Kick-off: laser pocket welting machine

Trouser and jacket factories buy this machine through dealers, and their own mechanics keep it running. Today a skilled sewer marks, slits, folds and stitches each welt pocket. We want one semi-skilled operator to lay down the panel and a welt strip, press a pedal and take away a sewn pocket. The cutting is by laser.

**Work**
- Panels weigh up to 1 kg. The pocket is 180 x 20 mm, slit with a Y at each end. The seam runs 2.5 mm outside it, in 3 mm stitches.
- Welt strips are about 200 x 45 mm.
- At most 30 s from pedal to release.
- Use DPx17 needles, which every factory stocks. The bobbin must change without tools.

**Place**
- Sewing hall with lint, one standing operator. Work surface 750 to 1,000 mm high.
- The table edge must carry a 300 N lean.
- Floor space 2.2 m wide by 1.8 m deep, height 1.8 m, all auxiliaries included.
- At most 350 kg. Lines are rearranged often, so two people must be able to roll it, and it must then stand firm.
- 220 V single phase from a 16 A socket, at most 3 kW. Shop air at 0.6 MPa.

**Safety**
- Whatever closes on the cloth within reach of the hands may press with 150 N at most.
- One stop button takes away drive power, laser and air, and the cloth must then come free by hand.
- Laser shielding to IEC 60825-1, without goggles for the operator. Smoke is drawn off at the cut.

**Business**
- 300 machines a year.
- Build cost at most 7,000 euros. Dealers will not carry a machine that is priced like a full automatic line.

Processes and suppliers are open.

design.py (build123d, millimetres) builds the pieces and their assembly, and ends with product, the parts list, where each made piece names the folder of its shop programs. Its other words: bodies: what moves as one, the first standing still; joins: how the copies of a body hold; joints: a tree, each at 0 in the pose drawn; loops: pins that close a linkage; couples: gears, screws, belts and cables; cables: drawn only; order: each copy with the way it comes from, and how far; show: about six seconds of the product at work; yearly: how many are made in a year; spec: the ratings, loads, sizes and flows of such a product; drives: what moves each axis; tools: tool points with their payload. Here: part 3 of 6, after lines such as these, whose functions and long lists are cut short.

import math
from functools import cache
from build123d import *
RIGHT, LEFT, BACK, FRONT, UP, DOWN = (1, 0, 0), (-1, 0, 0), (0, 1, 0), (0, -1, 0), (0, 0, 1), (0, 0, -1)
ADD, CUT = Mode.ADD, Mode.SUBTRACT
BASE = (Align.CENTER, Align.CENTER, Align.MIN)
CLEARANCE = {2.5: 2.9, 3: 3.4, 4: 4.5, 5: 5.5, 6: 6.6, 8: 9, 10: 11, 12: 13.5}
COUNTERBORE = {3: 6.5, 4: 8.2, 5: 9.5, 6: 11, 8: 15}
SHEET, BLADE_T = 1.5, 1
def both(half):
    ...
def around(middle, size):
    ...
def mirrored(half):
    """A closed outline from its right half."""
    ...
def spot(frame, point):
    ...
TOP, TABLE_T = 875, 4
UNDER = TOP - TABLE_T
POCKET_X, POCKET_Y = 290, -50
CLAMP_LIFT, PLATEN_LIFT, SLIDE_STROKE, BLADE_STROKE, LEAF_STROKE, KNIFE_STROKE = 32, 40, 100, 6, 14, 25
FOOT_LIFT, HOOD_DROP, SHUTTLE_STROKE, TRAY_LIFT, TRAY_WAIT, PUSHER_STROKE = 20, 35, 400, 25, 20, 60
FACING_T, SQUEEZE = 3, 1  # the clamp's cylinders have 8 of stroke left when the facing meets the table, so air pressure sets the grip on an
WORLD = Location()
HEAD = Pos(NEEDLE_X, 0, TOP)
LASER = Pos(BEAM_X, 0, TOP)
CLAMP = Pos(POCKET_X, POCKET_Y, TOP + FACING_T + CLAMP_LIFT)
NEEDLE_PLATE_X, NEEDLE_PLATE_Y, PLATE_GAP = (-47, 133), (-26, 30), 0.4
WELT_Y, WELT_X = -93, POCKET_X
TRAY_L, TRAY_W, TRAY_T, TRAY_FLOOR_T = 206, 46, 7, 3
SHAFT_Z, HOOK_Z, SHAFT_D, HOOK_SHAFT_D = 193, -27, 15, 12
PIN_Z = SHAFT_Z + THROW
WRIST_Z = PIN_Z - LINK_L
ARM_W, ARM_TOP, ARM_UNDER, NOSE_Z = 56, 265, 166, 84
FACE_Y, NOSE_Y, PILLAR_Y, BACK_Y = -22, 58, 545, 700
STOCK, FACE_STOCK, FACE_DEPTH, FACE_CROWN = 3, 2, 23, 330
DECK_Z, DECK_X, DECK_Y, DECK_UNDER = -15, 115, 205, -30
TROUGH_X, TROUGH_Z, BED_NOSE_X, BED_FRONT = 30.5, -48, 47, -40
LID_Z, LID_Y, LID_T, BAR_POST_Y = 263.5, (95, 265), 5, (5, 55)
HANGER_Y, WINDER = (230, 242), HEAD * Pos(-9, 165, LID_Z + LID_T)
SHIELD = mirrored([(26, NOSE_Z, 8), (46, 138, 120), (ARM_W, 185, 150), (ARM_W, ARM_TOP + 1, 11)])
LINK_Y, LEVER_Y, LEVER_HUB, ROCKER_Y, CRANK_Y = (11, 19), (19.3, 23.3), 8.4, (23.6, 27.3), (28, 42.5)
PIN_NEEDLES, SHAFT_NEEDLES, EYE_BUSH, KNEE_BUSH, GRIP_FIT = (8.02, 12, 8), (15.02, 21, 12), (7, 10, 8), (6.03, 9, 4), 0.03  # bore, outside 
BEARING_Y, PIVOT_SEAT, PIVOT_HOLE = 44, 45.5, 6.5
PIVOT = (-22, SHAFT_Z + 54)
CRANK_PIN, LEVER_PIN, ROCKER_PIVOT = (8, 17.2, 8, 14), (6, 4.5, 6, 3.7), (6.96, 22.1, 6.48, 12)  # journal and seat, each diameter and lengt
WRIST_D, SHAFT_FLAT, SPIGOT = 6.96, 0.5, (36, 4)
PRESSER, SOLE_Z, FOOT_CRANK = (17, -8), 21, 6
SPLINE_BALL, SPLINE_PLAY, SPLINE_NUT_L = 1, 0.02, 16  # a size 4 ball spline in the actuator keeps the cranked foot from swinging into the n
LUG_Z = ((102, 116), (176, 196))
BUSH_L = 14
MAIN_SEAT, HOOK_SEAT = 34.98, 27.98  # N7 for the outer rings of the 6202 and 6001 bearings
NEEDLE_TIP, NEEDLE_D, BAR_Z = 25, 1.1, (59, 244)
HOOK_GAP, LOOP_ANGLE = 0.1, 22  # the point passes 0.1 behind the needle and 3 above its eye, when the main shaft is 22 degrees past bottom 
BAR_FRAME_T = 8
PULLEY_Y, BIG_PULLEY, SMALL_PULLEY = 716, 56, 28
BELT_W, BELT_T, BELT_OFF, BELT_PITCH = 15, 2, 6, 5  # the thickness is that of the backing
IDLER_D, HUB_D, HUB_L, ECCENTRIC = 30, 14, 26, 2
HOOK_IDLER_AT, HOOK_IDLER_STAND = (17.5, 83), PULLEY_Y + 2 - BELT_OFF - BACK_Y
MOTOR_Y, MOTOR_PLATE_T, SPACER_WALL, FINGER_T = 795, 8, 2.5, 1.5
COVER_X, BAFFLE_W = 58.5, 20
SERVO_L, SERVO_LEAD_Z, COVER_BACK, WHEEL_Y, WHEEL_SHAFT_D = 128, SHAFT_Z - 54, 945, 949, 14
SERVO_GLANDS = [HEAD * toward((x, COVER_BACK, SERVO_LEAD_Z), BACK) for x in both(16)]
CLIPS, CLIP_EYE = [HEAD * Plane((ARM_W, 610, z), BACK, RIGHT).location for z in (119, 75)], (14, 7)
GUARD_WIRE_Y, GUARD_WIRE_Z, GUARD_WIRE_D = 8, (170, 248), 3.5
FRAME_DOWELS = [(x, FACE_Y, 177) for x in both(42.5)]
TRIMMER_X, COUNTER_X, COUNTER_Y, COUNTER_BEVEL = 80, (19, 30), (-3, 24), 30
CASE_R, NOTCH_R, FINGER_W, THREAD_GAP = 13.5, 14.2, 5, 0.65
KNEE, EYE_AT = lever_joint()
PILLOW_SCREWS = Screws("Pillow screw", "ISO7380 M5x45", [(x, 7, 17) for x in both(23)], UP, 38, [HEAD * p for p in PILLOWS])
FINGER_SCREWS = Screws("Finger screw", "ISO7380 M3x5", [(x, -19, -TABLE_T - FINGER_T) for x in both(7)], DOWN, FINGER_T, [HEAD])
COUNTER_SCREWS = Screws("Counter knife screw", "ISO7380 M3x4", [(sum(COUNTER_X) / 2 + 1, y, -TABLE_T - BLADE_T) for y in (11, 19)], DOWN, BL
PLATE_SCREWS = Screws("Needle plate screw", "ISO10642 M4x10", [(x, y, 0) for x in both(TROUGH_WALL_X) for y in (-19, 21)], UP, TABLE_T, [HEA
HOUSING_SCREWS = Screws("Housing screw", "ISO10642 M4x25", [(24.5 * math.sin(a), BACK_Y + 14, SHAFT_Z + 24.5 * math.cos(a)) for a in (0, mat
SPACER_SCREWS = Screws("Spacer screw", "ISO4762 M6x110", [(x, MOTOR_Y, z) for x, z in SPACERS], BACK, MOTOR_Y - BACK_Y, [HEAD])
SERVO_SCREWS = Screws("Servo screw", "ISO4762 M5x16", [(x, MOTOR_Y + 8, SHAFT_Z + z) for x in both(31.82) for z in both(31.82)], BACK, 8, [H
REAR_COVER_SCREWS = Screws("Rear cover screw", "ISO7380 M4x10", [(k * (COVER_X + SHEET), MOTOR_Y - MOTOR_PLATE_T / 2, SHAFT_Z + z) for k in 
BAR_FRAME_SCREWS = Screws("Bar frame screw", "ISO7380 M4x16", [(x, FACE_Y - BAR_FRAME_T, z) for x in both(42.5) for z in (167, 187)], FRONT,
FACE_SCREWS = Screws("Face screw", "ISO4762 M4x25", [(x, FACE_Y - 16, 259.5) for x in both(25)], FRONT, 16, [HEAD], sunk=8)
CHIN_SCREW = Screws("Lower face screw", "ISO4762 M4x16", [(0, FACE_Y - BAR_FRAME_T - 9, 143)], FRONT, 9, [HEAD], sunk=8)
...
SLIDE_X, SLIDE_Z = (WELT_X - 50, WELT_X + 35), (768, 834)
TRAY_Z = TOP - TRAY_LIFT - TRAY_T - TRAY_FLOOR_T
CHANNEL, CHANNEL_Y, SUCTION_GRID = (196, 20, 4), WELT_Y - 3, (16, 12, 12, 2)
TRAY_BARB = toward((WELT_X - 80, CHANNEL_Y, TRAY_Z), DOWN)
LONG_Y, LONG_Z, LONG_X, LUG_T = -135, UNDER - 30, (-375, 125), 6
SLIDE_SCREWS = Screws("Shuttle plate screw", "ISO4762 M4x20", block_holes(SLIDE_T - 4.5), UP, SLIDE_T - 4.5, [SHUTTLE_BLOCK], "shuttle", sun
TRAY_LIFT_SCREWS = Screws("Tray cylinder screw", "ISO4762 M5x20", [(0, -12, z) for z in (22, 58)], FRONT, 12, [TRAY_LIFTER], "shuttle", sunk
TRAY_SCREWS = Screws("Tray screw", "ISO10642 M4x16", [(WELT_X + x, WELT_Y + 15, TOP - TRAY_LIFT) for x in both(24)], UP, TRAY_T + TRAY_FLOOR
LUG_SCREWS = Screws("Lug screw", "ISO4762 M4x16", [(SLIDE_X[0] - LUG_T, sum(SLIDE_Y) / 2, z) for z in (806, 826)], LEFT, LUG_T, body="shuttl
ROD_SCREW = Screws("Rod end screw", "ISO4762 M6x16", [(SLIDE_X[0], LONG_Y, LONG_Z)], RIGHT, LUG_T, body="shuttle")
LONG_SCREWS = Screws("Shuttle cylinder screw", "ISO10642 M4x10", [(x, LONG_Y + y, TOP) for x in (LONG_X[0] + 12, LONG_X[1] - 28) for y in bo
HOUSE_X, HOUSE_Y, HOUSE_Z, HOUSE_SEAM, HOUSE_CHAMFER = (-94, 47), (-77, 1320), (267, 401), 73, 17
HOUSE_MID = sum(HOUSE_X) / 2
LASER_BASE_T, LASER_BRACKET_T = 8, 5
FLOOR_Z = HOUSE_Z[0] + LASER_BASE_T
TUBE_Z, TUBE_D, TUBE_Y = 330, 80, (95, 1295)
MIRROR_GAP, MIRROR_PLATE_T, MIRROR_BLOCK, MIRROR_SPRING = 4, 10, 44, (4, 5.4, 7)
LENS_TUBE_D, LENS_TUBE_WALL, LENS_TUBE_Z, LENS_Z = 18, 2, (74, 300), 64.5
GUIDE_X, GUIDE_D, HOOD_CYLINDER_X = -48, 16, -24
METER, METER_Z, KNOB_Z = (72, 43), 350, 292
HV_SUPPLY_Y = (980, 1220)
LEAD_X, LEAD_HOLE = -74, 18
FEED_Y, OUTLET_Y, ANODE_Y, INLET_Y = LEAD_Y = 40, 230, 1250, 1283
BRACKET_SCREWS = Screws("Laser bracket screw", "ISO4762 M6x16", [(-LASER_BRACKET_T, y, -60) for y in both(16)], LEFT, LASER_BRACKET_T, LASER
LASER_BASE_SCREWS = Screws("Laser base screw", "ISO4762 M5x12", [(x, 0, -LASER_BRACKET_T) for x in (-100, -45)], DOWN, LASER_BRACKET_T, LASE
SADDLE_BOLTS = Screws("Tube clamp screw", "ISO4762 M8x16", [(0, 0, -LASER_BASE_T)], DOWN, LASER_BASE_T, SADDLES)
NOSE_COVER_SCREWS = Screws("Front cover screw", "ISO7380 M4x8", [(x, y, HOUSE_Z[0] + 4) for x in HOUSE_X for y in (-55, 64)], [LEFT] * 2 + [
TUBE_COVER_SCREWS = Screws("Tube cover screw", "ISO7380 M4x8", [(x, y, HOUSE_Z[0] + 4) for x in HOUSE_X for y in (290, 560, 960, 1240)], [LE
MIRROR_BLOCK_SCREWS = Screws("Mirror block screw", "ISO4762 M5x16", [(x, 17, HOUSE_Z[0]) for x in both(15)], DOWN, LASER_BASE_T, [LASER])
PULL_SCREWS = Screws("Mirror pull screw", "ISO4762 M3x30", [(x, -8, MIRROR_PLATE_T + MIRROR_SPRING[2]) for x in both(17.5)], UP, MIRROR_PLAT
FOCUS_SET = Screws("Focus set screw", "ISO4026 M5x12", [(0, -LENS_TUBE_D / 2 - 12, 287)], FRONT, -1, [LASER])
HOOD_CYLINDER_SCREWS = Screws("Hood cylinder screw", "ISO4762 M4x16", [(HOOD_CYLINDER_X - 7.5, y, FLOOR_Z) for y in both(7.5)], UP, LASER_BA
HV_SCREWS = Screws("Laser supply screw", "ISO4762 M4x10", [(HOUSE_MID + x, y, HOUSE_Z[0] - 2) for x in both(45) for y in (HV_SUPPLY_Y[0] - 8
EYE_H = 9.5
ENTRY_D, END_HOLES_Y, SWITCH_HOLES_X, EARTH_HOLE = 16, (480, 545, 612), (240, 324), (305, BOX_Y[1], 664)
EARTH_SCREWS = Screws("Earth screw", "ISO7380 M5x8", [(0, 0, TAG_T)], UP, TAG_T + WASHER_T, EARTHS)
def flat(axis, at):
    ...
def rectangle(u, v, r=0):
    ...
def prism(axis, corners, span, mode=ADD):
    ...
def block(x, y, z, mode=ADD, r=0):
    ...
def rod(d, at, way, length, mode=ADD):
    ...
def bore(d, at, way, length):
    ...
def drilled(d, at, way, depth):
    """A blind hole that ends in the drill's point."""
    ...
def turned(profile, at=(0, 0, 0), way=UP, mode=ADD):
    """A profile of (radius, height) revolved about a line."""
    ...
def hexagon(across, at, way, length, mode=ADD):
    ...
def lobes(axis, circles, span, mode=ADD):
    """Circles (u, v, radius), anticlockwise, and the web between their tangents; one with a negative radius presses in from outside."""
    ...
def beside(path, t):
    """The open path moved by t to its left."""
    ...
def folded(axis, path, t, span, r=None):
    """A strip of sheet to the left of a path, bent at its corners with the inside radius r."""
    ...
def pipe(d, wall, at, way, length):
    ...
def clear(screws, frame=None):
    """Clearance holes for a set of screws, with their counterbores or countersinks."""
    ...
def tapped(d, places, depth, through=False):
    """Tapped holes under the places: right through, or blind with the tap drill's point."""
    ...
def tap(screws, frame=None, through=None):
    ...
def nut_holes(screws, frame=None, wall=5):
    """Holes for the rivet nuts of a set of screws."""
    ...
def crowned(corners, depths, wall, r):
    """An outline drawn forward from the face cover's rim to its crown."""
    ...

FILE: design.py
def face_skin():
    return crowned(SHIELD, [-FACE_DEPTH - 4], 0, 4)


def face_core():
    """The hollow of the face cover with its print, less the boss of the lower screw."""
    with BuildPart() as part:
        add(crowned(mirrored([(22, NOSE_Z + 5, 6), (42, 139, 100), (51.7, 185, 100), (51.7, 254, 6)]), [-FACE_DEPTH, 20], 5.5, 3))
        turned([(0, 0), (7, 0), (8, 13), (0, 13)], (0, FACE_Y + FACE_STOCK - BAR_FRAME_T, 143), FRONT, CUT)
    return part.part


def make_face_cover():
    with BuildPart() as part:
        add(face_skin())
        add(face_core(), mode=CUT)
        block(both(70), (FACE_Y, FACE_Y + 5), (0, 300), CUT)
        bore(20, (0, FACE_Y - BAR_FRAME_T, 143), BACK, 5)
        clear(FACE_SCREWS, HEAD)
        clear(CHIN_SCREW, HEAD)
        for x, z in ((-27, 124), (27, 124), (0, 99)):  # holes to oil the bars through
            bore(7, (x, FACE_Y - 30, z), BACK, 20)
    return part.part


def make_top_cover():
    with BuildPart() as part:
        block(both(32), LID_Y, (LID_Z, LID_Z + LID_T), r=8)
        for screws in (LID_SCREWS, HANGER_SCREWS, WINDER_SCREWS):
            clear(screws, HEAD)
    return part.part


def make_shaft_hanger():  # a third bearing, which keeps the shaft's first bending frequency above twice its speed
    with BuildPart() as part:
        prism("Y", mirrored([(15, SHAFT_Z - 14.5, 13), (15, LID_Z)]), HANGER_Y)
        bore(SHAFT_NEEDLES[1] - GRIP_FIT, (0, HANGER_Y[0], SHAFT_Z), BACK, SHAFT_NEEDLES[2])
        tap(HANGER_SCREWS)
    return part.part


def make_bobbin_winder():
    with BuildPart() as part:
        block(both(19), both(35), (0, 34), r=5)
        turned([(0, 34), (3, 34), (3, 37), (12.5, 37), (12.5, 38), (4, 38), (4, 46), (12.5, 46), (12.5, 47), (3, 47), (3, 50), (0, 50)], (0, -12, 0))
        block(both(3), (3, 22), (34, 44), r=2)  # trip lever
        tap(WINDER_SCREWS, through=8)
    return part.part


def make_oiler():
    with BuildPart() as part:
        turned([(0, -8), (4, -8), (4, 0), (5, 0), (5, 16), (0, 16)])
        hexagon(12, (0, 0, 0), UP, 4)
        turned([(0, -30), (12, -30, 3), (12, 8), (13, 8), (13, 14, 1), (0, 14)], (0, 0, 20), BACK)
        bore(2.5, (0, 0, -8), UP, 20)
    return part.part


@cache
def make_cable_clip():
    y, z = CLIP_EYE
    with BuildPart() as part:
        block(both(6), (-6, y), (0, 2))
        rod(2 * z, (-6, y, z), RIGHT, 12)
        bore(2 * z - 2, (-6, y, z), RIGHT, 12)
        clear(CLIP_SCREWS)
    return part.part


def flats(d, z, places):
    """The box that is ground off a shaft for each flat."""
    across, cut = both(d / 2), (d / 2 - SHAFT_FLAT, d / 2 + 1)
    return [(x, y, (z + h[0], z + h[1])) for way, y in places for x, h in [(cut, across) if way == "X" else (across, cut)]]


def make_upper_shaft():
    with BuildPart() as part:
        rod(SHAFT_D, (0, CRANK_Y[0], SHAFT_Z), BACK, 758 - CRANK_Y[0])
        for box in flats(SHAFT_D, SHAFT_Z, UPPER_FLATS):
            block(*box, CUT)
    return part.part


def make_crank():
    with BuildPart() as part:
        prism("Y", mirrored([(13, SHAFT_Z + 30, 9), (15.5, SHAFT_Z + 8, 20), (15.5, SHAFT_Z - 7, 4.5), (30, SHAFT_Z - 12, 3), (20, SHAFT_Z - 30, 16)]), CRANK_Y)
        rod(21, (0, CRANK_Y[1], SHAFT_Z), BACK, BEARING_Y - CRANK_Y[1])
        bore(SHAFT_D + 0.02, (0, 20, SHAFT_Z), BACK, 30)
        bore(7.97, (0, 20, PIN_Z), BACK, 30)
        tap(CRANK_SET, through=11)
    return part.part


def headed_pin(run_d, run_l, seat_d, seat_l):
    """A pin with a thin head, a journal and a seat, along z from under the head."""
    end = run_l + seat_l
    shank = [(run_d / 2, run_l), (seat_d / 2, run_l)] if run_d != seat_d else []
    turned([(0, -1.6), (run_d / 2 + 1.2, -1.6), (run_d / 2 + 1.5, -1.3), (run_d / 2 + 1.5, 0), (run_d / 2, 0), *shank, (seat_d / 2, end - 0.5), (seat_d / 2 - 0.3, end), (0, end)])


def make_crank_pin():
    with BuildPart() as part:
        headed_pin(*CRANK_PIN)
    return part.part


def make_lever_pin():
    with BuildPart() as part:
        headed_pin(*LEVER_PIN)
    return part.part


def make_rocker_pivot():
    with BuildPart() as part:
        headed_pin(*ROCKER_PIVOT)
    return part.part


def make_needle_link():
    with BuildPart() as part:
        lobes("Y", [(0, PIN_Z, 9), (0, WRIST_Z, 7.5)], LINK_Y)
        for z, (inside, outside, width) in ((PIN_Z, PIN_NEEDLES), (WRIST_Z, EYE_BUSH)):
            bore(outside - GRIP_FIT, (0, LINK_Y[0], z), BACK, width)
    return part.part


def make_take_up_lever():
    with BuildPart() as part:
        lobes("Y", [(0, PIN_Z, 9), (*KNEE, 6.5)], LEVER_Y)
        lobes("Y", [(*KNEE, 4), (*EYE_AT, 3)], LEVER_Y)
        fillet(part.edges().filter_by(Axis.Y).sort_by_distance((KNEE[0] + 7, LEVER_Y[0], KNEE[1] - 1))[:2], 3.5)
        rod(17, (0, LEVER_Y[0], PIN_Z), BACK, LEVER_HUB)
        for d, (x, z) in ((PIN_NEEDLES[1] - GRIP_FIT, (0, PIN_Z)), (KNEE_BUSH[1] - GRIP_FIT, KNEE), (2.8, EYE_AT)):
            bore(d, (x, LEVER_Y[0], z), BACK, LEVER_HUB)
    return part.part


ROCKER_END = PIVOT_SEAT - 0.2


def make_rocker():
    with BuildPart() as part:
        lobes("Y", [(*PIVOT, 7), (*KNEE, 5.5)], ROCKER_Y)
        rod(14, (PIVOT[0], ROCKER_Y[0], PIVOT[1]), BACK, ROCKER_END - ROCKER_Y[0])
        bore(EYE_BUSH[1] - GRIP_FIT, (PIVOT[0], ROCKER_Y[0], PIVOT[1]), BACK, 24)
        bore(LEVER_PIN[2] - GRIP_FIT, (KNEE[0], ROCKER_Y[0], KNEE[1]), BACK, 4)
    return part.part


def wrist_blank():
    with BuildPart() as part:
        turned([(0, -9), (6.5, -9), (7, -8.5), (7, LINK_Y[0] - 0.3), (WRIST_D / 2, LINK_Y[0] - 0.3), (WRIST_D / 2, LINK_Y[1] - 0.4), (3.1, LINK_Y[1]), (0, LINK_Y[1])], (0, 0, WRIST_Z), BACK)
    return part.part


def make_wrist():
    with BuildPart() as part:
        add(wrist_blank())
        bore(8.02, (0, 0, WRIST_Z - 8), UP, 16)
        tap(WRIST_SET, through=8)
    return part.part


def make_bar_frame():
    (low, high), face = LUG_Z, (FACE_Y - BAR_FRAME_T, FACE_Y)
    with BuildPart() as part:
        prism("Y", [(-10, low[0]), (24, low[0]), (24, 162, 7), (46.5, 162, 5), (46.5, high[1], 3), (-46.5, high[1], 3), (-46.5, 162, 5), (-10, 162, 7)], face)
        block((-10, 24), (FACE_Y, 8), low)
        block((-10, 34.5), (FACE_Y, 8), high)
        bore(11, (0, 0, low[0]), UP, 100)
        bore(9, (*PRESSER, low[0]), UP, 100)
        bore(7, (0, FACE_Y, WRIST_Z), FRONT, BAR_FRAME_T)  # reaches the wrist's set screw
        for at in FRAME_DOWELS:
            bore(4.02, at, FRONT, BAR_FRAME_T)
        clear(BAR_FRAME_SCREWS)
        tap(CHIN_SCREW, through=9)
        tap(ACTUATOR_SCREWS)
    return part.part


def bush(inside, outside):
    """The bore is drawn as it is when reamed in line after pressing"""
    r, big = inside / 2, outside / 2
    turned([(r, 0), (big - 0.3, 0), (big, 0.6), (big, BUSH_L), (r, BUSH_L)])


@cache
def make_needle_bar_bush():
    with BuildPart() as part:
        bush(8.03, 11.04)
    return part.part


def make_presser_bush():
    with BuildPart() as part:
        bush(6.03, 9.04)
    return part.part


def make_needle_bar():
    with BuildPart() as part:
        rod(8, (0, 0, BAR_Z[0]), UP, BAR_Z[1] - BAR_Z[0])
        drilled(2.05, (0, 0, BAR_Z[0]), UP, 9)
        tap(NEEDLE_SET)
    return part.part


def make_needle():  # DPx17, shank 2.0; without its eye and scarf
    with BuildPart() as part:
        turned([(0, NEEDLE_TIP), (NEEDLE_D / 2, NEEDLE_TIP + 4), (NEEDLE_D / 2, NEEDLE_TIP + 26), (1, NEEDLE_TIP + 29), (1, BAR_Z[0] + 9), (0, BAR_Z[0] + 9)])
    return part.part


def make_presser_bar():
    with BuildPart() as part:
        rod(6, (*PRESSER, SOLE_Z + FOOT_CRANK), UP, 160 - SOLE_Z - FOOT_CRANK)
        tapped(3, [Pos(*PRESSER, 160)], 9)
    return part.part


def make_inner_foot():  # its ring reaches down into the window, its arm stays above the window plate
    arm = SOLE_Z + FOOT_CRANK
    with BuildPart() as part:
        lobes("Z", [(*PRESSER, 6), (0, 0, 2.8)], (arm, arm + 3))
        rod(12, (*PRESSER, arm), UP, 10)
        rod(5.6, (0, 0, SOLE_Z), UP, FOOT_CRANK)
        bore(6.02, (*PRESSER, arm), UP, 10)
        bore(2.8, (0, 0, SOLE_Z), UP, FOOT_CRANK + 3)
        tap(FOOT_SET, through=5)
    return part.part


def make_foot_actuator():
    z = LUG_Z[1][1]
    with BuildPart() as part:
        block(around(PRESSER[0], 20), around(PRESSER[1], 20), (z, z + 56), r=2)
        block(around(PRESSER[0], 33), around(PRESSER[1], 6), (z, z + 3))
        bore(4.1, (*PRESSER, z), UP, 38)
        for x in around(PRESSER[0], 4):
            rod(SPLINE_BALL, (x, PRESSER[1], z), UP, SPLINE_NUT_L)  # a row of balls as one rib
        clear(ACTUATOR_SCREWS)
    return part.part


def make_foot_actuator_rod():
    with BuildPart() as part:
        turned([(0, 153), (1.5, 153), (1.5, 160), (2, 160), (2, 232), (0, 232)], (*PRESSER, 0))
        for x in around(PRESSER[0], 4):
            bore(SPLINE_BALL + SPLINE_PLAY, (x, PRESSER[1], 232), DOWN, 40)
    return part.part


def make_bearing_housing():
    with BuildPart() as part:
        turned([(14.5, -SPIGOT[1]), (SPIGOT[0] / 2 - 0.5, -SPIGOT[1]), (SPIGOT[0] / 2, 0.5 - SPIGOT[1]), (SPIGOT[0] / 2, 0), (30.5, 0), (31, 0.5), (31, 13.5), (30.5, 14), (18, 14), (MAIN_SEAT / 2, 13.5), (MAIN_SEAT / 2, 3), (14.5, 3)], (0, BACK_Y, SHAFT_Z), BACK)
        clear(HOUSING_SCREWS)
    return part.part


def pulley(seat, hole, at=(0, 0, 0), way=UP):
    """A flanged HTD 5M pulley; it and its belt are drawn without teeth"""
    r, rim, end = seat / 2, seat / 2 + 3, BELT_W + 4
    turned([(hole / 2, 0), (rim, 0), (rim, 1.5), (r, 1.5), (r, end - 1.5), (rim, end - 1.5), (rim, end), (hole / 2, end)], at, way)


def make_upper_pulley():
    with BuildPart() as part:
        pulley(BIG_PULLEY, SHAFT_D, (0, PULLEY_Y, SHAFT_Z), BACK)
        pipe(21, 3, (0, PULLEY_Y, SHAFT_Z), FRONT, 2)
        tap(PULLEY_SET, through=23)
    return part.part


def make_lower_pulley():
    with BuildPart() as part:
        pulley(SMALL_PULLEY, HOOK_SHAFT_D, (0, PULLEY_Y, HOOK_Z), BACK)
        tap(LOWER_PULLEY_SET, through=10)
    return part.part


def belt(axis, wheels, start):
    span = (start, start + BELT_W)
    lobes(axis, [(u, v, d / 2 + BELT_T) for u, v, d in wheels], span)
    lobes(axis, [(u, v, d / 2) for u, v, d in wheels], span, CUT)


def make_hook_belt():
    with BuildPart() as part:
        belt("Y", [(0, SHAFT_Z, BIG_PULLEY), (0, HOOK_Z, SMALL_PULLEY), (*HOOK_IDLER_AT, -IDLER_D - 2 * BELT_T)], PULLEY_Y + 2)
    return part.part


def make_coupling():
    with BuildPart() as part:
        turned([(7.5, 740), (20, 740), (20, 757), (18, 757), (18, 763), (20, 763), (20, 780), (9.5, 780), (9.5, 759), (7.5, 759)], (0, 0, SHAFT_Z), BACK)
        tap(COUPLING_SET, through=16)
    return part.part


@cache
def make_motor_spacer():
    with BuildPart() as part:
        pipe(12, SPACER_WALL, (0, 0, 0), UP, MOTOR_Y - MOTOR_PLATE_T - BACK_Y)
    return part.part


def make_motor_plate():  # 80 flange servo: pilot 70, bolt circle 90
    with BuildPart() as part:
        prism("Y", rectangle(both(COVER_X), around(SHAFT_Z, 116), 4), (MOTOR_Y - MOTOR_PLATE_T, MOTOR_Y))
        bore(70.05, (0, MOTOR_Y, SHAFT_Z), FRONT, MOTOR_PLATE_T)
        clear(SPACER_SCREWS)
        tap(SERVO_SCREWS, through=9)
        tap(REAR_COVER_SCREWS)
    return part.part


def motor(size, flange, length, pilot, shaft, screws, frame=None):
    """A square motor standing on z = 0, with its corners relieved for the screws and an encoder cap."""
    half = size / 2
    corner = half - 2 * (half - abs(screws.seen_from(frame)[0].position.X)) - 7
    block(both(half), both(half), (0, flange), r=4)
    prism("Z", mirrored([(corner, -half), (half, -corner), (half, corner), (corner, half)]), (flange, length - 22))
    rod(size - 10, (0, 0, length - 22), UP, 22)
    rod(pilot, (0, 0, 0), DOWN, 2.5)
    bore(shaft + 0.1, (0, 0, -3), UP, length - 25)


SERVO = HEAD * Plane((0, MOTOR_Y, SHAFT_Z), RIGHT, BACK).location


def make_servo():
    with BuildPart() as part:
        motor(80, 8, SERVO_L, 70, 19, SERVO_SCREWS, SERVO)
        block(both(24), (38, 64), (60, 100), r=3)  # terminal box
        bore(WHEEL_SHAFT_D + 0.1, (0, 0, 0), UP, SERVO_L)
        clear(SERVO_SCREWS, SERVO)
    return part.part


def make_servo_rotor():
    tail = WHEEL_Y - MOTOR_Y
    with BuildPart() as part:
        rod(19, (0, 0, -35), UP, 130)
        rod(WHEEL_SHAFT_D, (0, 0, 0), UP, tail + 22)
        block(both(7), (-8, SHAFT_FLAT - WHEEL_SHAFT_D / 2), (tail, tail + 22), CUT)
    return part.part


def make_hand_wheel():  # smooth, so that nothing catches on it
    r = WHEEL_SHAFT_D / 2 + 0.01
    with BuildPart() as part:
        turned([(r, 0), (14.5, 0), (15, 0.5), (15, 12), (38, 12), (40, 14), (40, 22), (38, 24), (r, 24)], (0, WHEEL_Y, SHAFT_Z), BACK)
        tap(WHEEL_SET, through=10)
    return part.part


REAR_COVER = [(BACK_Y + 1, -58), (765, -58), (COVER_BACK, 118), (COVER_BACK, 262), (BACK_Y + 1, 262)]


def make_rear_cover():
    with BuildPart() as part:
        folded("X", REAR_COVER, SHEET, both(COVER_X), 3)
        for gland in SERVO_GLANDS:
            bore(ENTRY_D, spot(HEAD.inverse() * gland, (0, 0, 0)), FRONT, SHEET)
        bore(WHEEL_SHAFT_D + 5, (0, COVER_BACK, SHAFT_Z), FRONT, SHEET)
    return part.part


@cache
def make_rear_cover_side():
    with BuildPart() as part:
        prism("X", [REAR_COVER[0], *((*c, 4.5) for c in REAR_COVER[1:-1]), REAR_COVER[-1]], (COVER_X, COVER_X + SHEET))
        for y in range(825, 925, 14):
            prism("X", rectangle(around(y, 5), around(SHAFT_Z, 80), 2), (COVER_X, COVER_X + SHEET), CUT)
        clear(REAR_COVER_SCREWS)
    return part.part


@cache
def make_rear_cover_baffle():  # keeps fingers out of the gap beside the bed
    front, floor = REAR_COVER[0]
    with BuildPart() as part:
        block((0, BAFFLE_W), (front, front + SHEET), (floor + SHEET, DECK_UNDER + 2))
    return part.part


def make_hook_shaft():
    with BuildPart() as part:
        rod(HOOK_SHAFT_D, (0, 18.5, HOOK_Z), BACK, PULLEY_Y + 19 - 18.5)
        for box in flats(HOOK_SHAFT_D, HOOK_Z, LOWER_FLATS):
            block(*box, CUT)
    return part.part


@cache
def make_shaft_collar():  # its nose bears on the inner ring only
    r = HOOK_SHAFT_D / 2 + 0.01
    with BuildPart() as part:
        turned([(r, 0), (8, 0), (8, 2), (10.5, 2), (11, 2.5), (11, 13.5), (10.5, 14), (r, 14)])
        tap(COLLAR_SET, through=7)
    return part.part


@cache
def make_pillow_block():  # located by the milled sides of the trough
    with BuildPart() as part:
        prism("Y", rectangle(both(TROUGH_X - 0.05), (TROUGH_Z - HOOK_Z, 17), 0.5), (0, 14))
        bore(HOOK_SEAT, (0, 0, 0), BACK, 8)
        bore(24, (0, 0, 0), BACK, 14)
        clear(PILLOW_SCREWS)
    return part.part


def make_hook():  # without its thread guard and gib
    face = NEEDLE_D / 2 + HOOK_GAP
    from_point = lambda r, angle: (r * math.sin(math.radians(angle - 2 * LOOP_ANGLE)), HOOK_Z + r * math.cos(math.radians(angle - 2 * LOOP_ANGLE)))
    with BuildPart() as part:
        turned([(16.6, face), (20, face), (20, 18), (11, 18), (11, 31), (6, 31), (6, 15.1), (16.6, 15.1), (16.6, 11.1), (17.9, 11.1), (17.9, 8.9), (16.6, 8.9)], (0, 0, HOOK_Z), BACK)
        prism("Y", [from_point(16, -16), from_point(20.5, 2), from_point(26, 30), from_point(21, 60), from_point(16, 60)], (0, 6), CUT)  # the gap ahead of the point
        tap(HOOK_SET, through=7)
    return part.part


def make_hook_basket():
    with BuildPart() as part:
        turned([(0, -9), (1.5, -9), (1.5, 13), (CASE_R + 0.05, 13), (CASE_R + 0.05, -9), (16, -9), (16.5, -8.5), (16.5, 9), (17.8, 9), (17.8, 11), (16.5, 11), (16.5, 15), (0, 15)], (0, 0, HOOK_Z), BACK)
        block(both(2), (-2, 2), (HOOK_Z + 4, 0), CUT)
        block(both(FINGER_W / 2 + THREAD_GAP), (-9, -4), (HOOK_Z + NOTCH_R, 0), CUT)
    return part.part


def make_bobbin_case():  # latched on the basket's stud, and drawn off to the front by its flap; with its bobbin as one solid
    with BuildPart() as part:
        turned([(1.55, -9), (CASE_R - 2, -9), (CASE_R, -7), (CASE_R, 13), (1.55, 13)], (0, 0, HOOK_Z), BACK)
        block((-4, CASE_R - 3), (-10.2, -9), around(HOOK_Z, 7))
        block(both(2), (-2, 13), (HOOK_Z + 9, 0), CUT)
    return part.part


def make_hook_finger():  # holds the basket's rim outside the bobbin case, with room for the thread on both flanks and at its tip
    z = -TABLE_T - FINGER_T
    with BuildPart() as part:
        folded("X", [(-25, z), (-8, z), (-8, HOOK_Z + NOTCH_R + THREAD_GAP)], FINGER_T, both(FINGER_W / 2))
        block(both(12), (-25, -14), (z, -TABLE_T), r=1)
        clear(FINGER_SCREWS)
    return part.part


def make_needle_plate():
    with BuildPart() as part:
        block(NEEDLE_PLATE_X, NEEDLE_PLATE_Y, (-TABLE_T, 0), r=1)
        bore(2.2, (0, 0, 0), DOWN, TABLE_T)
        clear(PLATE_SCREWS)
        for screws in (FLAT_SCREWS, FINGER_SCREWS, COUNTER_SCREWS):
            tap(screws, HEAD, TABLE_T + 1)
    return part.part


BARB, KNIFE_SET = COUNTER_X[0] + 3 - TRIMMER_X, 3  # the knife is bent 3 degrees short of where it sits, so that it presses on the counter knife


def make_knife():  # its point enters the needle's loop; going back, its barb draws out both threads and shears them on the counter knife
    with BuildPart() as part:
        folded("X", [(BARB - 10, BLADE_T), (0, BLADE_T), (0, 10)], BLADE_T, both(9.5), 1.5)
        prism("Z", [(-9.5, 1), (-9.5, -12), (-3.5, -20), (-3.5, BARB - 6), (-2, BARB - 10, 0.3), (4.5, BARB), (4.5, BARB + 3, 0.3), (1, BARB - 0.7, 0.5), (1, BARB + 10), (5, BARB + 16), (5, -20), (9.5, -12), (9.5, 1)], (0, 11), Mode.INTERSECT)
        clear(BLADE_SCREWS)
    return part.part


def counter_knife_blank():
    with BuildPart() as part:
        block(COUNTER_X, COUNTER_Y, (-TABLE_T - BLADE_T, -TABLE_T))
        clear(COUNTER_SCREWS)
    return part.part


def make_counter_knife():
    edge, z = COUNTER_X[0], -TABLE_T - BLADE_T
    with BuildPart() as part:
        add(counter_knife_blank())
        prism("Y", [(edge, z), (edge + BLADE_T / math.tan(math.radians(COUNTER_BEVEL)), -TABLE_T), (edge, -TABLE_T)], COUNTER_Y, CUT)
    return part.part


@cache
def make_tensioner():
    with BuildPart() as part:
        turned([(0, -8), (3, -8), (3, 0), (10, 0), (10, 8), (4, 8), (4, 10), (13, 9), (13, 10.5), (6, 12), (13, 13.5), (13, 15), (8, 15), (6, 28), (11, 28), (11, 42, 2), (0, 42)])
    return part.part


@cache
def make_thread_guide():
    with BuildPart() as part:
        turned([(0, -8), (3, -8), (3, 0), (4.5, 0), (4.5, 2), (1, 3), (1, EYE_H - 4.5), (0, EYE_H - 4.5)])
        turned([(3.2, -1.3, 1), (5.8, -1.3, 1), (5.8, 1.3, 1), (3.2, 1.3, 1)], (0, 0, EYE_H), RIGHT)
    return part.part


GUARD_WIRE_X, GUARD_WIRE_R = (ARM_W - 9, 96), 12


def make_take_up_guard():
    with BuildPart() as part:
        with BuildLine(flat("Y", GUARD_WIRE_Y)) as path:
            FilletPolyline(*((GUARD_WIRE_X[i], GUARD_WIRE_Z[k]) for i, k in ((0, 0), (1, 0), (1, 1), (0, 1))), radius=GUARD_WIRE_R)
        with BuildSketch(Plane((GUARD_WIRE_X[0], GUARD_WIRE_Y, GUARD_WIRE_Z[0]), z_dir=RIGHT)):
            Circle(GUARD_WIRE_D / 2)
        sweep(path=path.wire())
    return part.part


def make_stop_button():
    with BuildPart() as part:
        prism("X", rectangle((170, 234), (168, 232), 8), (ARM_W, ARM_W + 28))
        turned([(0, 0), (9, 0), (9, 6), (15, 6), (15, 13, 4), (0, 14)], (ARM_W + 28, 202, 193), RIGHT)
        clear(STOP_SCREWS)
    return part.part


# ================================================================ XY feed
@cache
def make_rail(length):
    with BuildPart() as part:
        prism("X", mirrored([(7.5, 0), (7.5, 5), (6, 6.5), (6, 9), (7.5, 10.5), (7.5, 14), (6.5, RAIL)]), both(length / 2))
        for x, y, z in rail_holes(length):
            turned([(0, 0), (2.25, 0), (2.25, z), (3.75, z), (3.75, RAIL), (0, RAIL)], (x, y, 0), UP, CUT)
    return part.part


@cache
def make_block():
    with BuildPart() as part:
        block(both(19.7), both(17), (4.3, BLOCK_H))
        block(both(BLOCK_L / 2), both(16.5), (4.3, BLOCK_H - 1))
        prism("X", mirrored([(7.55, 0), (7.55, 5.05), (6.05, 6.55), (6.05, 8.95), (7.55, 10.45), (7.55, RAIL + 0.05)]), both(31), CUT)
        tapped(4, [Pos(p) for p in block_holes(0)], 5, True)
    return part.part

def make_saddle():
    with BuildPart() as part:
        prism("Z", [(-113, BEAM_Y[0], 3), (113, BEAM_Y[0], 3), (113, 430, 3), (77, 430, 3), (77, 385, 10), (-77, 385, 10), (-77, 430, 3), (-147, 430, 5), (-147, Y_GRIP_Y - GRIP_L / 2, 5), (-113, Y_GRIP_Y - GRIP_L / 2, 6)], (SADDLE_Z, BEAM_Z[0]))
        clear(SADDLE_SCREWS, HEAD)
        clear(Y_GRIP_SCREWS, HEAD)
        tap(BEAM_SCREWS, HEAD, SADDLE_T + 1)
        for at in BEAM_DOWELS:
            bore(5.98, at, DOWN, SADDLE_T)
    return part.part


def make_beam():
    with BuildPart() as part:
        block(BEAM_ENDS, BEAM_Y, BEAM_Z)
        clear(BEAM_SCREWS)
        for at in BEAM_DOWELS:
            bore(6.02, at, UP, BEAM_Z[1] - BEAM_Z[0])
        for screws in (X_RAIL_SCREWS, X_STOP_SCREWS, X_BRACKET_SCREWS, SENSOR_SCREWS, IDLER_SCREWS, NIP_GUARD_SCREWS):
            tap(screws, HEAD)
    return part.part


def make_x_bracket():
    x, y = BEAM_ENDS[1] + BRACKET_T, BEAM_Y[1] + MOTOR_OFF + BRACKET_T
    with BuildPart() as part:
        folded("Z", [(x, BEAM_Y[0] + 2), (x, y), (X_MOTOR_X - 32, y)], BRACKET_T, around(X_BELT_Z, 64))
        bore(36.3, (X_MOTOR_X, y, X_BELT_Z), FRONT, BRACKET_T)
        clear(X_BRACKET_SCREWS)
        tap(X_MOTOR_SCREWS, HEAD)
    return part.part


def make_y_bracket():
    x, y = BED_SIDE - MOTOR_OFF - BRACKET_T, BACK_Y + BRACKET_T
    with BuildPart() as part:
        folded("Z", [(-66, y), (x, y), (x, Y_MOTOR_Y - 45)], BRACKET_T, around(Y_BELT_Z, 90))
        bore(73.3, (x, Y_MOTOR_Y, Y_BELT_Z), RIGHT, BRACKET_T)
        clear(Y_BRACKET_SCREWS)
        tap(Y_MOTOR_SCREWS, HEAD)
    return part.part


MOTOR_FACE = Pos(0, 0, MOTOR_OFF + BRACKET_T)


def make_x_motor():
    with BuildPart() as part:
        motor(60, 7, X_MOTOR_L, 36, 10, X_MOTOR_SCREWS, X_DRIVE * MOTOR_FACE)
        clear(X_MOTOR_SCREWS, X_DRIVE * MOTOR_FACE)
    return part.part


def make_y_motor():
    with BuildPart() as part:
        motor(86, 9, 115, 73, 14, Y_MOTOR_SCREWS, Y_DRIVE * MOTOR_FACE)
        clear(Y_MOTOR_SCREWS, Y_DRIVE * MOTOR_FACE)
    return part.part


def make_rotor(d):
    with BuildPart() as part:
        rod(d, (0, 0, -MOTOR_OFF), UP, 100)
    return part.part


def make_feed_pulley(hole, screws):
    with BuildPart() as part:
        pulley(FEED_PULLEY, hole, (0, 0, BELT_OFF - 2))
        tap(screws, through=12)
    return part.part


@cache
def make_idler_hub(stand=0):  # turned about its screw by the hexagon to tension the belt, then clamped
    low, high = BELT_OFF - 2.1, BELT_OFF + BELT_W + 2.1
    with BuildPart() as part:
        turned([(0, -stand), (9, -stand), (9, low), (HUB_D / 2, low), (HUB_D / 2, high), (0, high)])
        hexagon(17, (0, 0, high), UP, HUB_L - high)
        bore(6.2, (0, ECCENTRIC, -stand), UP, HUB_L + stand)
    return part.part


@cache
def make_idler():
    with BuildPart() as part:
        pulley(IDLER_D, HUB_D + 0.05, (0, 0, BELT_OFF - 2))
    return part.part


def make_nip_guard():
    x, y = BEAM_ENDS[0] - SHEET, BEAM_Y[1] + HUB_L + 9
    with BuildPart() as part:
        folded("Z", [(X_IDLER_X + 45, y), (x, y), (x, BEAM_Y[0] + 2)], SHEET, around(X_BELT_Z, 38), 2)
        clear(NIP_GUARD_SCREWS)
    return part.part


def make_feed_belt(centres):
    with BuildPart() as part:
        belt("Z", [(0, 0, FEED_PULLEY), (-centres, 0, IDLER_D)], BELT_OFF)
    return part.part


@cache
def make_belt_grip():
    with BuildPart() as part:
        block(both(GRIP_L / 2), (-1.5, 30.5), (-GRIP_H, 0))
        for x, y in GRIP_HOLES:
            bore(CLEARANCE[4], (x, y, 0), DOWN, GRIP_H)
    return part.part


@cache
def make_belt_jaw():  # holds seven teeth of each end of the belt
    top = -GRIP_H - BELT_T
    with BuildPart() as part:
        block(both(GRIP_L / 2), (-1, 30.5), (top - JAW_T, top))
        for k in range(GRIP_TEETH):
            prism("Y", rectangle(around((k + 0.5) * BELT_PITCH - GRIP_L / 2, 3.2), around(top, 4.4), 1.5), around(BELT_OFF + BELT_W / 2, BELT_W + 1), CUT)
        tap(X_GRIP_SCREWS, through=JAW_T)
    return part.part


@cache
def make_bumper():
    with BuildPart() as part:
        block((STOP_LAP + 0.5, STOP_L), both(RAIL / 2), (0, X_STOP_SCREWS.grip))
        for k in both(1):
            block((STOP_PAD, STOP_L), sorted((k * 5, k * STOP_W / 2)), (0, RAIL))
            block((0, STOP_PAD), sorted((k * (RAIL + 1) / 2, k * STOP_W / 2)), (2, RAIL))
        clear(X_STOP_SCREWS)
    return part.part


@cache
def make_home_switch():
    with BuildPart() as part:
        block(both(7), both(5), (0, SENSOR_H), r=1)
        clear(SENSOR_SCREWS)
    return part.part


def make_motor_cover():
    (front, rear), top = MOTOR_COVER_Y, MOTOR_COVER_TOP
    with BuildPart() as part:
        folded("X", [(rear, top), (front, top), (front, 780)], SHEET, (MOTOR_COVER_X[0] + SHEET, MOTOR_COVER_X[1]), 2)
        block(around(MOTOR_COVER_X[0] + SHEET, 5), around(rear, 5), around(top, 2 * SHEET + 2), CUT)  # clears the bend of the back
    return part.part


def make_motor_cover_back():
    (left, right), (front, rear) = MOTOR_COVER_X, MOTOR_COVER_Y
    with BuildPart() as part:
        folded("Z", [(right, rear + SHEET), (left, rear + SHEET), (left, front)], SHEET, (780, MOTOR_COVER_TOP), 2)
        block((left + 10, right - 10), (rear, rear + SHEET), (730, 780))
        clear(MOTOR_COVER_SCREWS)
    return part.part


def make_carriage_top():
    (left, right), front, rear = around(CARRIAGE_X, CARRIAGE_W), CARRIAGE_Y - CARRIAGE_T, 372
    flag = [(x, y, 2) for x, y in ((right, FLAG_Y[0]), (right + FLAG_L, FLAG_Y[0]), (right + FLAG_L, FLAG_Y[1]), (right, FLAG_Y[1]))]
    with BuildPart() as part:
        prism("Z", [(left, front, 2), (right, front, 2), *flag, (right, rear, 2), (left, rear, 2)], (CARRIAGE_Z, CARRIAGE_Z + CARRIAGE_T))
        for screws in (X_BLOCK_SCREWS, CARRIAGE_SCREWS, X_GRIP_SCREWS):
            clear(screws, HEAD)
        tap(DISTRIBUTOR_SCREWS, HEAD, CARRIAGE_T + 1)
    return part.part


def make_carriage_front():
    with BuildPart() as part:
        block(around(CARRIAGE_X, CARRIAGE_W), (CARRIAGE_Y - CARRIAGE_T, CARRIAGE_Y), (CARRIAGE_Z - 64, CARRIAGE_Z))
        clear(X_BLOCK_SCREWS, HEAD)
        tap(CARRIAGE_SCREWS, HEAD)
        tap(YOKE_SCREWS, HEAD)
    return part.part


def make_distributor():
    with BuildPart() as part:
        block(both(28), both(11), (0, 28), r=2)
        for x in (-12, 0, 12):
            rod(9, (x, -11, 17), FRONT, 7)
        clear(DISTRIBUTOR_SCREWS)
    return part.part


# ================================================================ clamp
def make_yoke():
    x, back = CARRIAGE_W / 2 + YOKE_PLAY + YOKE_T, CARRIAGE_Y - POCKET_Y + 4
    with BuildPart() as part:
        folded("Z", [(-x, back), (-x, YOKE_Y), (x, YOKE_Y), (x, back)], YOKE_T, (-3, 87))
        prism("X", [(YOKE_Y + 25, 87), (back, 87), (back, 52)], both(100), CUT)
        prism("Y", rectangle(both(SLIDER_W / 2 + 3), (-10, 48), 3), (YOKE_Y, YOKE_Y + YOKE_T), CUT)
        clear(YOKE_SCREWS)
        tap(LIFT_SCREWS, CLAMP)
        tap(PLATEN_LIFT_SCREWS, CLAMP)
    return part.part


@cache
def make_table_cylinder(kind, screws):
    width, height, body, plate, length, rods = TABLES[kind]
    with BuildPart() as part:
        block(both(width / 2), (-body, 0), (plate + 1, length), r=1.5)
        for x in both(rods):
            bore(6.1, (x, -body / 2, plate), UP, length - plate - 4)
            block(around(x * (width / 2) / rods, 5), around(-body / 2, 4), (0, length), CUT)  # grooves for the reed switches
        clear(screws)
    return part.part


@cache
def make_table_rod(kind, mounting, screws, frame):
    """The table on its ball guide, with its end plate and piston rods, and holes to reach the body's screws through."""
    width, height, body, plate, length, rods = TABLES[kind]
    with BuildPart() as part:
        block(both(width / 2), (-height, -1), (0, plate), r=1.5)
        block(both(width / 2), (-height, -body - 0.1), (0, length), r=1.5)
        for p in mounting.local:
            bore(COUNTERBORE[mounting.d], p.position, FRONT, height)
        tap(screws, frame, plate)
        for x in both(rods):
            rod(6, (x, -body / 2, plate), UP, length - plate - 6)
    return part.part


def make_platen_slide():
    with BuildPart() as part:
        prism("Y", rectangle(both(SLIDE_W / 2), (SLIDER_T, SLIDE_H), 0.5), (0, SLIDE_L))
        clear(SLIDER_SCREWS, PLATEN_SLIDER)
    return part.part


def make_platen_slider():
    with BuildPart() as part:
        block(both(SLIDER_W / 2), SLIDER_Y, (0, SLIDE_H - 4))
        block(both(SLIDE_W / 2 + 0.05), SLIDER_Y, (SLIDER_T - 0.05, SLIDE_H), CUT)
        tap(ARM_SCREWS, through=9)
    return part.part


def make_pusher_cylinder():
    with BuildPart() as part:
        prism("Y", rectangle(both(20), (0, SLIDE_H), 1.5), (0, PUSHER_STROKE + 30))
        for x in both(12):
            bore(6.1, (x, 0, 10), BACK, PUSHER_STROKE + 27)
        clear(PUSHER_SCREWS)
    return part.part


def make_pusher_rod():
    with BuildPart() as part:
        block(both(19), (-14, -2), (SLIDE_GAP + PLATEN_T, SLIDE_H - 1))
        tap(TONGUE_SCREWS, through=8)
        for x in both(12):
            rod(6, (x, -2, 10), BACK, PUSHER_STROKE + 27)
    return part.part


@cache
def make_flat_cylinder(stroke):
    with BuildPart() as part:
        block(both(17), (6, 26 + stroke), (0, FLAT_H), r=1.5)
        prism("Y", rectangle(both(4.05), (3.95, 8.05), 2), (6, 24 + stroke), CUT)
        clear(FLAT_SCREWS)
    return part.part


@cache
def make_flat_rod(stroke):
    with BuildPart() as part:
        block(both(9.5), (0, 5), (2, 10))
        tap(BLADE_SCREWS, through=5)
        prism("Y", rectangle(both(4), (4, 8), 1.95), (5, 23 + stroke))
    return part.part


def make_clamp_frame():
    with BuildPart() as part:
        prism("Z", mirrored([(CLAMP_X, CLAMP_FRONT, 10), (CLAMP_X, 96, 20), (90, 150, 20), (90, YOKE_Y - 1, 3)]), (WINDOW_PLATE_T, CLAMP_FRAME_Z))
        block(both(FRAME_OPENING[0] / 2), both(FRAME_OPENING[1] / 2), (0, CLAMP_FRAME_Z), CUT, 8)
        clear(FRAME_SCREWS, CLAMP)
        tap(WINDOW_SCREWS, through=CLAMP_FRAME_T + 1)
    return part.part


def make_window_plate():
    with BuildPart() as part:
        block(both(CLAMP_X), (CLAMP_FRONT, 94), (0, WINDOW_PLATE_T), r=10)
        block(both(OPENING[0] / 2), both(OPENING[1] / 2), (0, WINDOW_PLATE_T), CUT, 2)
        clear(WINDOW_SCREWS)
    return part.part


def make_clamp_facing():  # soft up to the rim of the opening: it holds cloth, flaps and welt together from the fold to the last stitch
    with BuildPart() as part:
        block(both(FACING[0] / 2), both(FACING[1] / 2), (-FACING_T, 0), r=10)
        block(both(OPENING[0] / 2), both(OPENING[1] / 2), (-FACING_T, 0), CUT, 2)
    return part.part


def folding_blade(width):
    """A leg on its cylinder's rod plate, with a toe that points out of the pocket."""
    folded("X", [(BLADE_STROKE, BLADE_DEPTH), (-BLADE_T, BLADE_DEPTH), (-BLADE_T, 2)], BLADE_T, both(width / 2), 1.5)
    clear(BLADE_SCREWS)


@cache
def make_long_blade():
    with BuildPart() as part:
        folding_blade(POCKET[0] - 2 * (BLADE_STROKE + FOLD_GAP + 4))
    return part.part


@cache
def make_end_blade():
    with BuildPart() as part:
        folding_blade(POCKET[1] - 2 * FOLD_GAP)
    return part.part


def make_platen_arm():
    tongue = SLIDER_W / 2 + 1
    with BuildPart() as part:
        prism("Z", mirrored([(130, -44, 4), (130, 46, 12), (tongue, 46, 12), (tongue, 132, 2)]), (PLATEN_Z, PLATEN_Z + PLATEN_T))
        clear(ARM_SCREWS, CLAMP)
        tap(FLAT_SCREWS, CLAMP)
    return part.part


# ================================================================ welt shuttle
def make_shuttle_plate():
    with BuildPart() as part:
        block(SLIDE_X, SLIDE_Y, SLIDE_Z)
        clear(SLIDE_SCREWS, WORLD)
        tap(TRAY_LIFT_SCREWS, WORLD)
        tap(LUG_SCREWS)
    return part.part


def make_shuttle_lug():
    with BuildPart() as part:
        prism("X", [(SLIDE_Y[1], 798, 2), (SLIDE_Y[1], SLIDE_Z[1], 2), (LONG_Y + 16, SLIDE_Z[1], 4), (LONG_Y + 10, LONG_Z + 10, 4), (LONG_Y - 11, LONG_Z + 10, 4), (LONG_Y - 11, LONG_Z - 14, 4), (-105, 798, 8)], (SLIDE_X[0] - LUG_T, SLIDE_X[0]))
        clear(LUG_SCREWS)
        clear(ROD_SCREW)
    return part.part


def make_welt_tray():  # suction holds the strip on it
    floor = TRAY_Z + TRAY_FLOOR_T
    with BuildPart() as part:
        block(around(WELT_X, TRAY_L), around(WELT_Y, TRAY_W), (floor, floor + TRAY_T), r=3)
        block(around(WELT_X, CHANNEL[0]), around(CHANNEL_Y, CHANNEL[1]), (floor, floor + CHANNEL[2]), CUT, 6)
        with Locations((WELT_X, CHANNEL_Y, floor)), GridLocations(*SUCTION_GRID):
            Cylinder(1.1, TRAY_T, align=BASE, mode=CUT)
        clear(TRAY_SCREWS)
    return part.part


def make_tray_floor():  # closes the tray's suction channel
    with BuildPart() as part:
        block(around(WELT_X, TRAY_L), around(WELT_Y, TRAY_W), (TRAY_Z, TRAY_Z + TRAY_FLOOR_T), r=3)
        clear(TRAY_SCREWS)
        tapped(10, [TRAY_BARB], TRAY_FLOOR_T + 1, True)
    return part.part


def make_long_cylinder():
    with BuildPart() as part:
        rod(27, (LONG_X[0] + 5, LONG_Y, LONG_Z), RIGHT, LONG_X[1] - LONG_X[0] - 5)
        for x in (LONG_X[0], LONG_X[1] - 47):
            prism("X", rectangle(around(LONG_Y, 34), (LONG_Z - 17, UNDER), 2), (x, x + 35))
        bore(10.1, (LONG_X[1], LONG_Y, LONG_Z), LEFT, 460)
        tap(LONG_SCREWS, through=8)
    return part.part


def make_long_rod():
    with BuildPart() as part:
        rod(10, (SLIDE_X[0] - LUG_T, LONG_Y, LONG_Z), LEFT, 560)
        tap(ROD_SCREW, through=13)
    return part.part


# ================================================================ laser
HOUSE = [(HOUSE_X[1], HOUSE_Z[0]), (HOUSE_X[1], HOUSE_Z[1] - HOUSE_CHAMFER), (HOUSE_X[1] - HOUSE_CHAMFER, HOUSE_Z[1]),
         (HOUSE_X[0] + HOUSE_CHAMFER, HOUSE_Z[1]), (HOUSE_X[0], HOUSE_Z[1] - HOUSE_CHAMFER), (HOUSE_X[0], HOUSE_Z[0])]


@cache
def make_laser_bracket():
    with BuildPart() as part:
        folded("Y", [(0, -85), (0, 0), (-115, 0)], LASER_BRACKET_T, both(30))
        clear(BRACKET_SCREWS)
        clear(LASER_BASE_SCREWS)
    return part.part


def make_laser_base():
    with BuildPart() as part:
        block((HOUSE_X[0] + SHEET, HOUSE_X[1] - SHEET), (HOUSE_Y[0] + 2, HOUSE_Y[1] - 2), (HOUSE_Z[0], FLOOR_Z), r=1)
        bore(LENS_TUBE_D + 2, (0, 0, FLOOR_Z), DOWN, LASER_BASE_T)
        bore(GUIDE_D + 1.98, (GUIDE_X, 0, FLOOR_Z), DOWN, LASER_BASE_T)
        for y in LEAD_Y:
            bore(LEAD_HOLE, (LEAD_X, y, FLOOR_Z), DOWN, LASER_BASE_T)
        for screws in (SADDLE_BOLTS, MIRROR_BLOCK_SCREWS, HOOD_CYLINDER_SCREWS):
            clear(screws, LASER)
        for screws in (LASER_BASE_SCREWS, HV_SCREWS, EARTH_SCREWS):
            tap(screws, LASER, LASER_BASE_T + 1)
        tap(NOSE_COVER_SCREWS)
        tap(TUBE_COVER_SCREWS)
    return part.part


def make_front_cover():
    with BuildPart() as part:
        folded("Y", HOUSE, SHEET, (HOUSE_Y[0], HOUSE_SEAM), 2)
        clear(NOSE_COVER_SCREWS)
        nut_holes(EARTH_SCREWS, LASER)
    return part.part


def make_tube_cover():
    with BuildPart() as part:
        folded("Y", HOUSE, SHEET, (HOUSE_SEAM + 0.5, HOUSE_Y[1]), 2)
        clear(TUBE_COVER_SCREWS)
        nut_holes(EARTH_SCREWS, LASER)
    return part.part


def house_end(y):
    inside = beside(HOUSE, SHEET)[0]
    prism("Y", [inside[0], *((*c, 2) for c in inside[1:-1]), inside[-1]], (y, y + SHEET))


def make_front_panel():
    with BuildPart() as part:
        house_end(HOUSE_Y[0])
        block(around(HOUSE_MID, METER[0] - 3.7), (HOUSE_Y[0], HOUSE_Y[0] + SHEET), around(METER_Z, METER[1] - 3.7), CUT)
        bore(22.4, (HOUSE_MID, HOUSE_Y[0], KNOB_Z), BACK, SHEET)
    return part.part


def make_rear_panel():
    with BuildPart() as part:
        house_end(HOUSE_Y[1] - SHEET)
    return part.part


def make_meter():
    w, h = METER[0] / 2, METER[1] / 2
    with BuildPart() as part:
        block(both(w), around(METER_Z, 2 * h), (0, 3), r=2)
        block(both(w - 8), around(METER_Z, 2 * h - 16), (2, 3), CUT, 1)
        block(both(w - 2), around(METER_Z, 2 * h - 4), (-22, 0))
        for k in (1, -1):
            block(around(k * (w - 4), 2), around(METER_Z, 2 * h), (-20, -1), CUT)
            prism("Y", [(k * (w - 2), -1.6), (k * (w - 1.35), -1.6), (k * (w - 2), -6)], around(METER_Z, 10))  # barbs
    return part.part


def make_power_knob():
    with BuildPart() as part:
        turned([(0, -20), (11, -20), (11, 0), (12.5, 0), (12.5, 2), (10.5, 2), (10, 16, 2), (3, 16), (3, 15), (0, 15)], (0, KNOB_Z, 0))
    return part.part


def make_knob_nut():
    with BuildPart() as part:
        pipe(28, 3, (0, KNOB_Z, -SHEET), DOWN, 4)
    return part.part


def make_laser_tube():
    (front, rear), r = TUBE_Y, TUBE_D / 2
    with BuildPart() as part:
        turned([(0, front), (15, front), (15, front + 25), (r, front + 35, 8), (r, rear - 35, 8), (15, rear - 25), (15, rear), (0, rear)], (0, 0, TUBE_Z), BACK)
    return part.part


@cache
def make_tube_clamp():  # without its pad and the thumb screw across its slit
    z = TUBE_Z - FLOOR_Z
    with BuildPart() as part:
        rod(TUBE_D + 7, (0, -12, z), BACK, 24)
        rod(17, (0, 0, 0), UP, 14)
        block(both(7), both(12), (z, z + TUBE_D / 2 + 16))
        bore(TUBE_D, (0, -12, z), BACK, 24)
        block(both(1), both(12), (z, z + TUBE_D), CUT)
        tap(SADDLE_BOLTS, through=11)
    return part.part


def make_laser_supply():
    with BuildPart() as part:
        block(around(HOUSE_MID, 124), HV_SUPPLY_Y, (HOUSE_Z[0] - 85, HOUSE_Z[0]), r=3)
        block(around(HOUSE_MID, 110), (HV_SUPPLY_Y[0] - 15, HV_SUPPLY_Y[1] + 15), (HOUSE_Z[0] - 2, HOUSE_Z[0]))
        clear(HV_SCREWS)
    return part.part


MIRROR_SEAT_Z = TUBE_Z - (MIRROR_GAP + 1) * math.sqrt(2)


def make_mirror_block():
    half = MIRROR_BLOCK / 2
    with BuildPart() as part:
        prism("X", [(-half, FLOOR_Z), (half, FLOOR_Z), (half, MIRROR_SEAT_Z + half), (-half, MIRROR_SEAT_Z - half)], both(half))
        bore(LENS_TUBE_D + 0.03, (0, 0, FLOOR_Z), UP, 70)
        bore(14, (0, half, TUBE_Z), FRONT, 30)
        tap(MIRROR_BLOCK_SCREWS)
        tap(PULL_SCREWS, LASER)
        tap(FOCUS_SET, through=16)
    return part.part
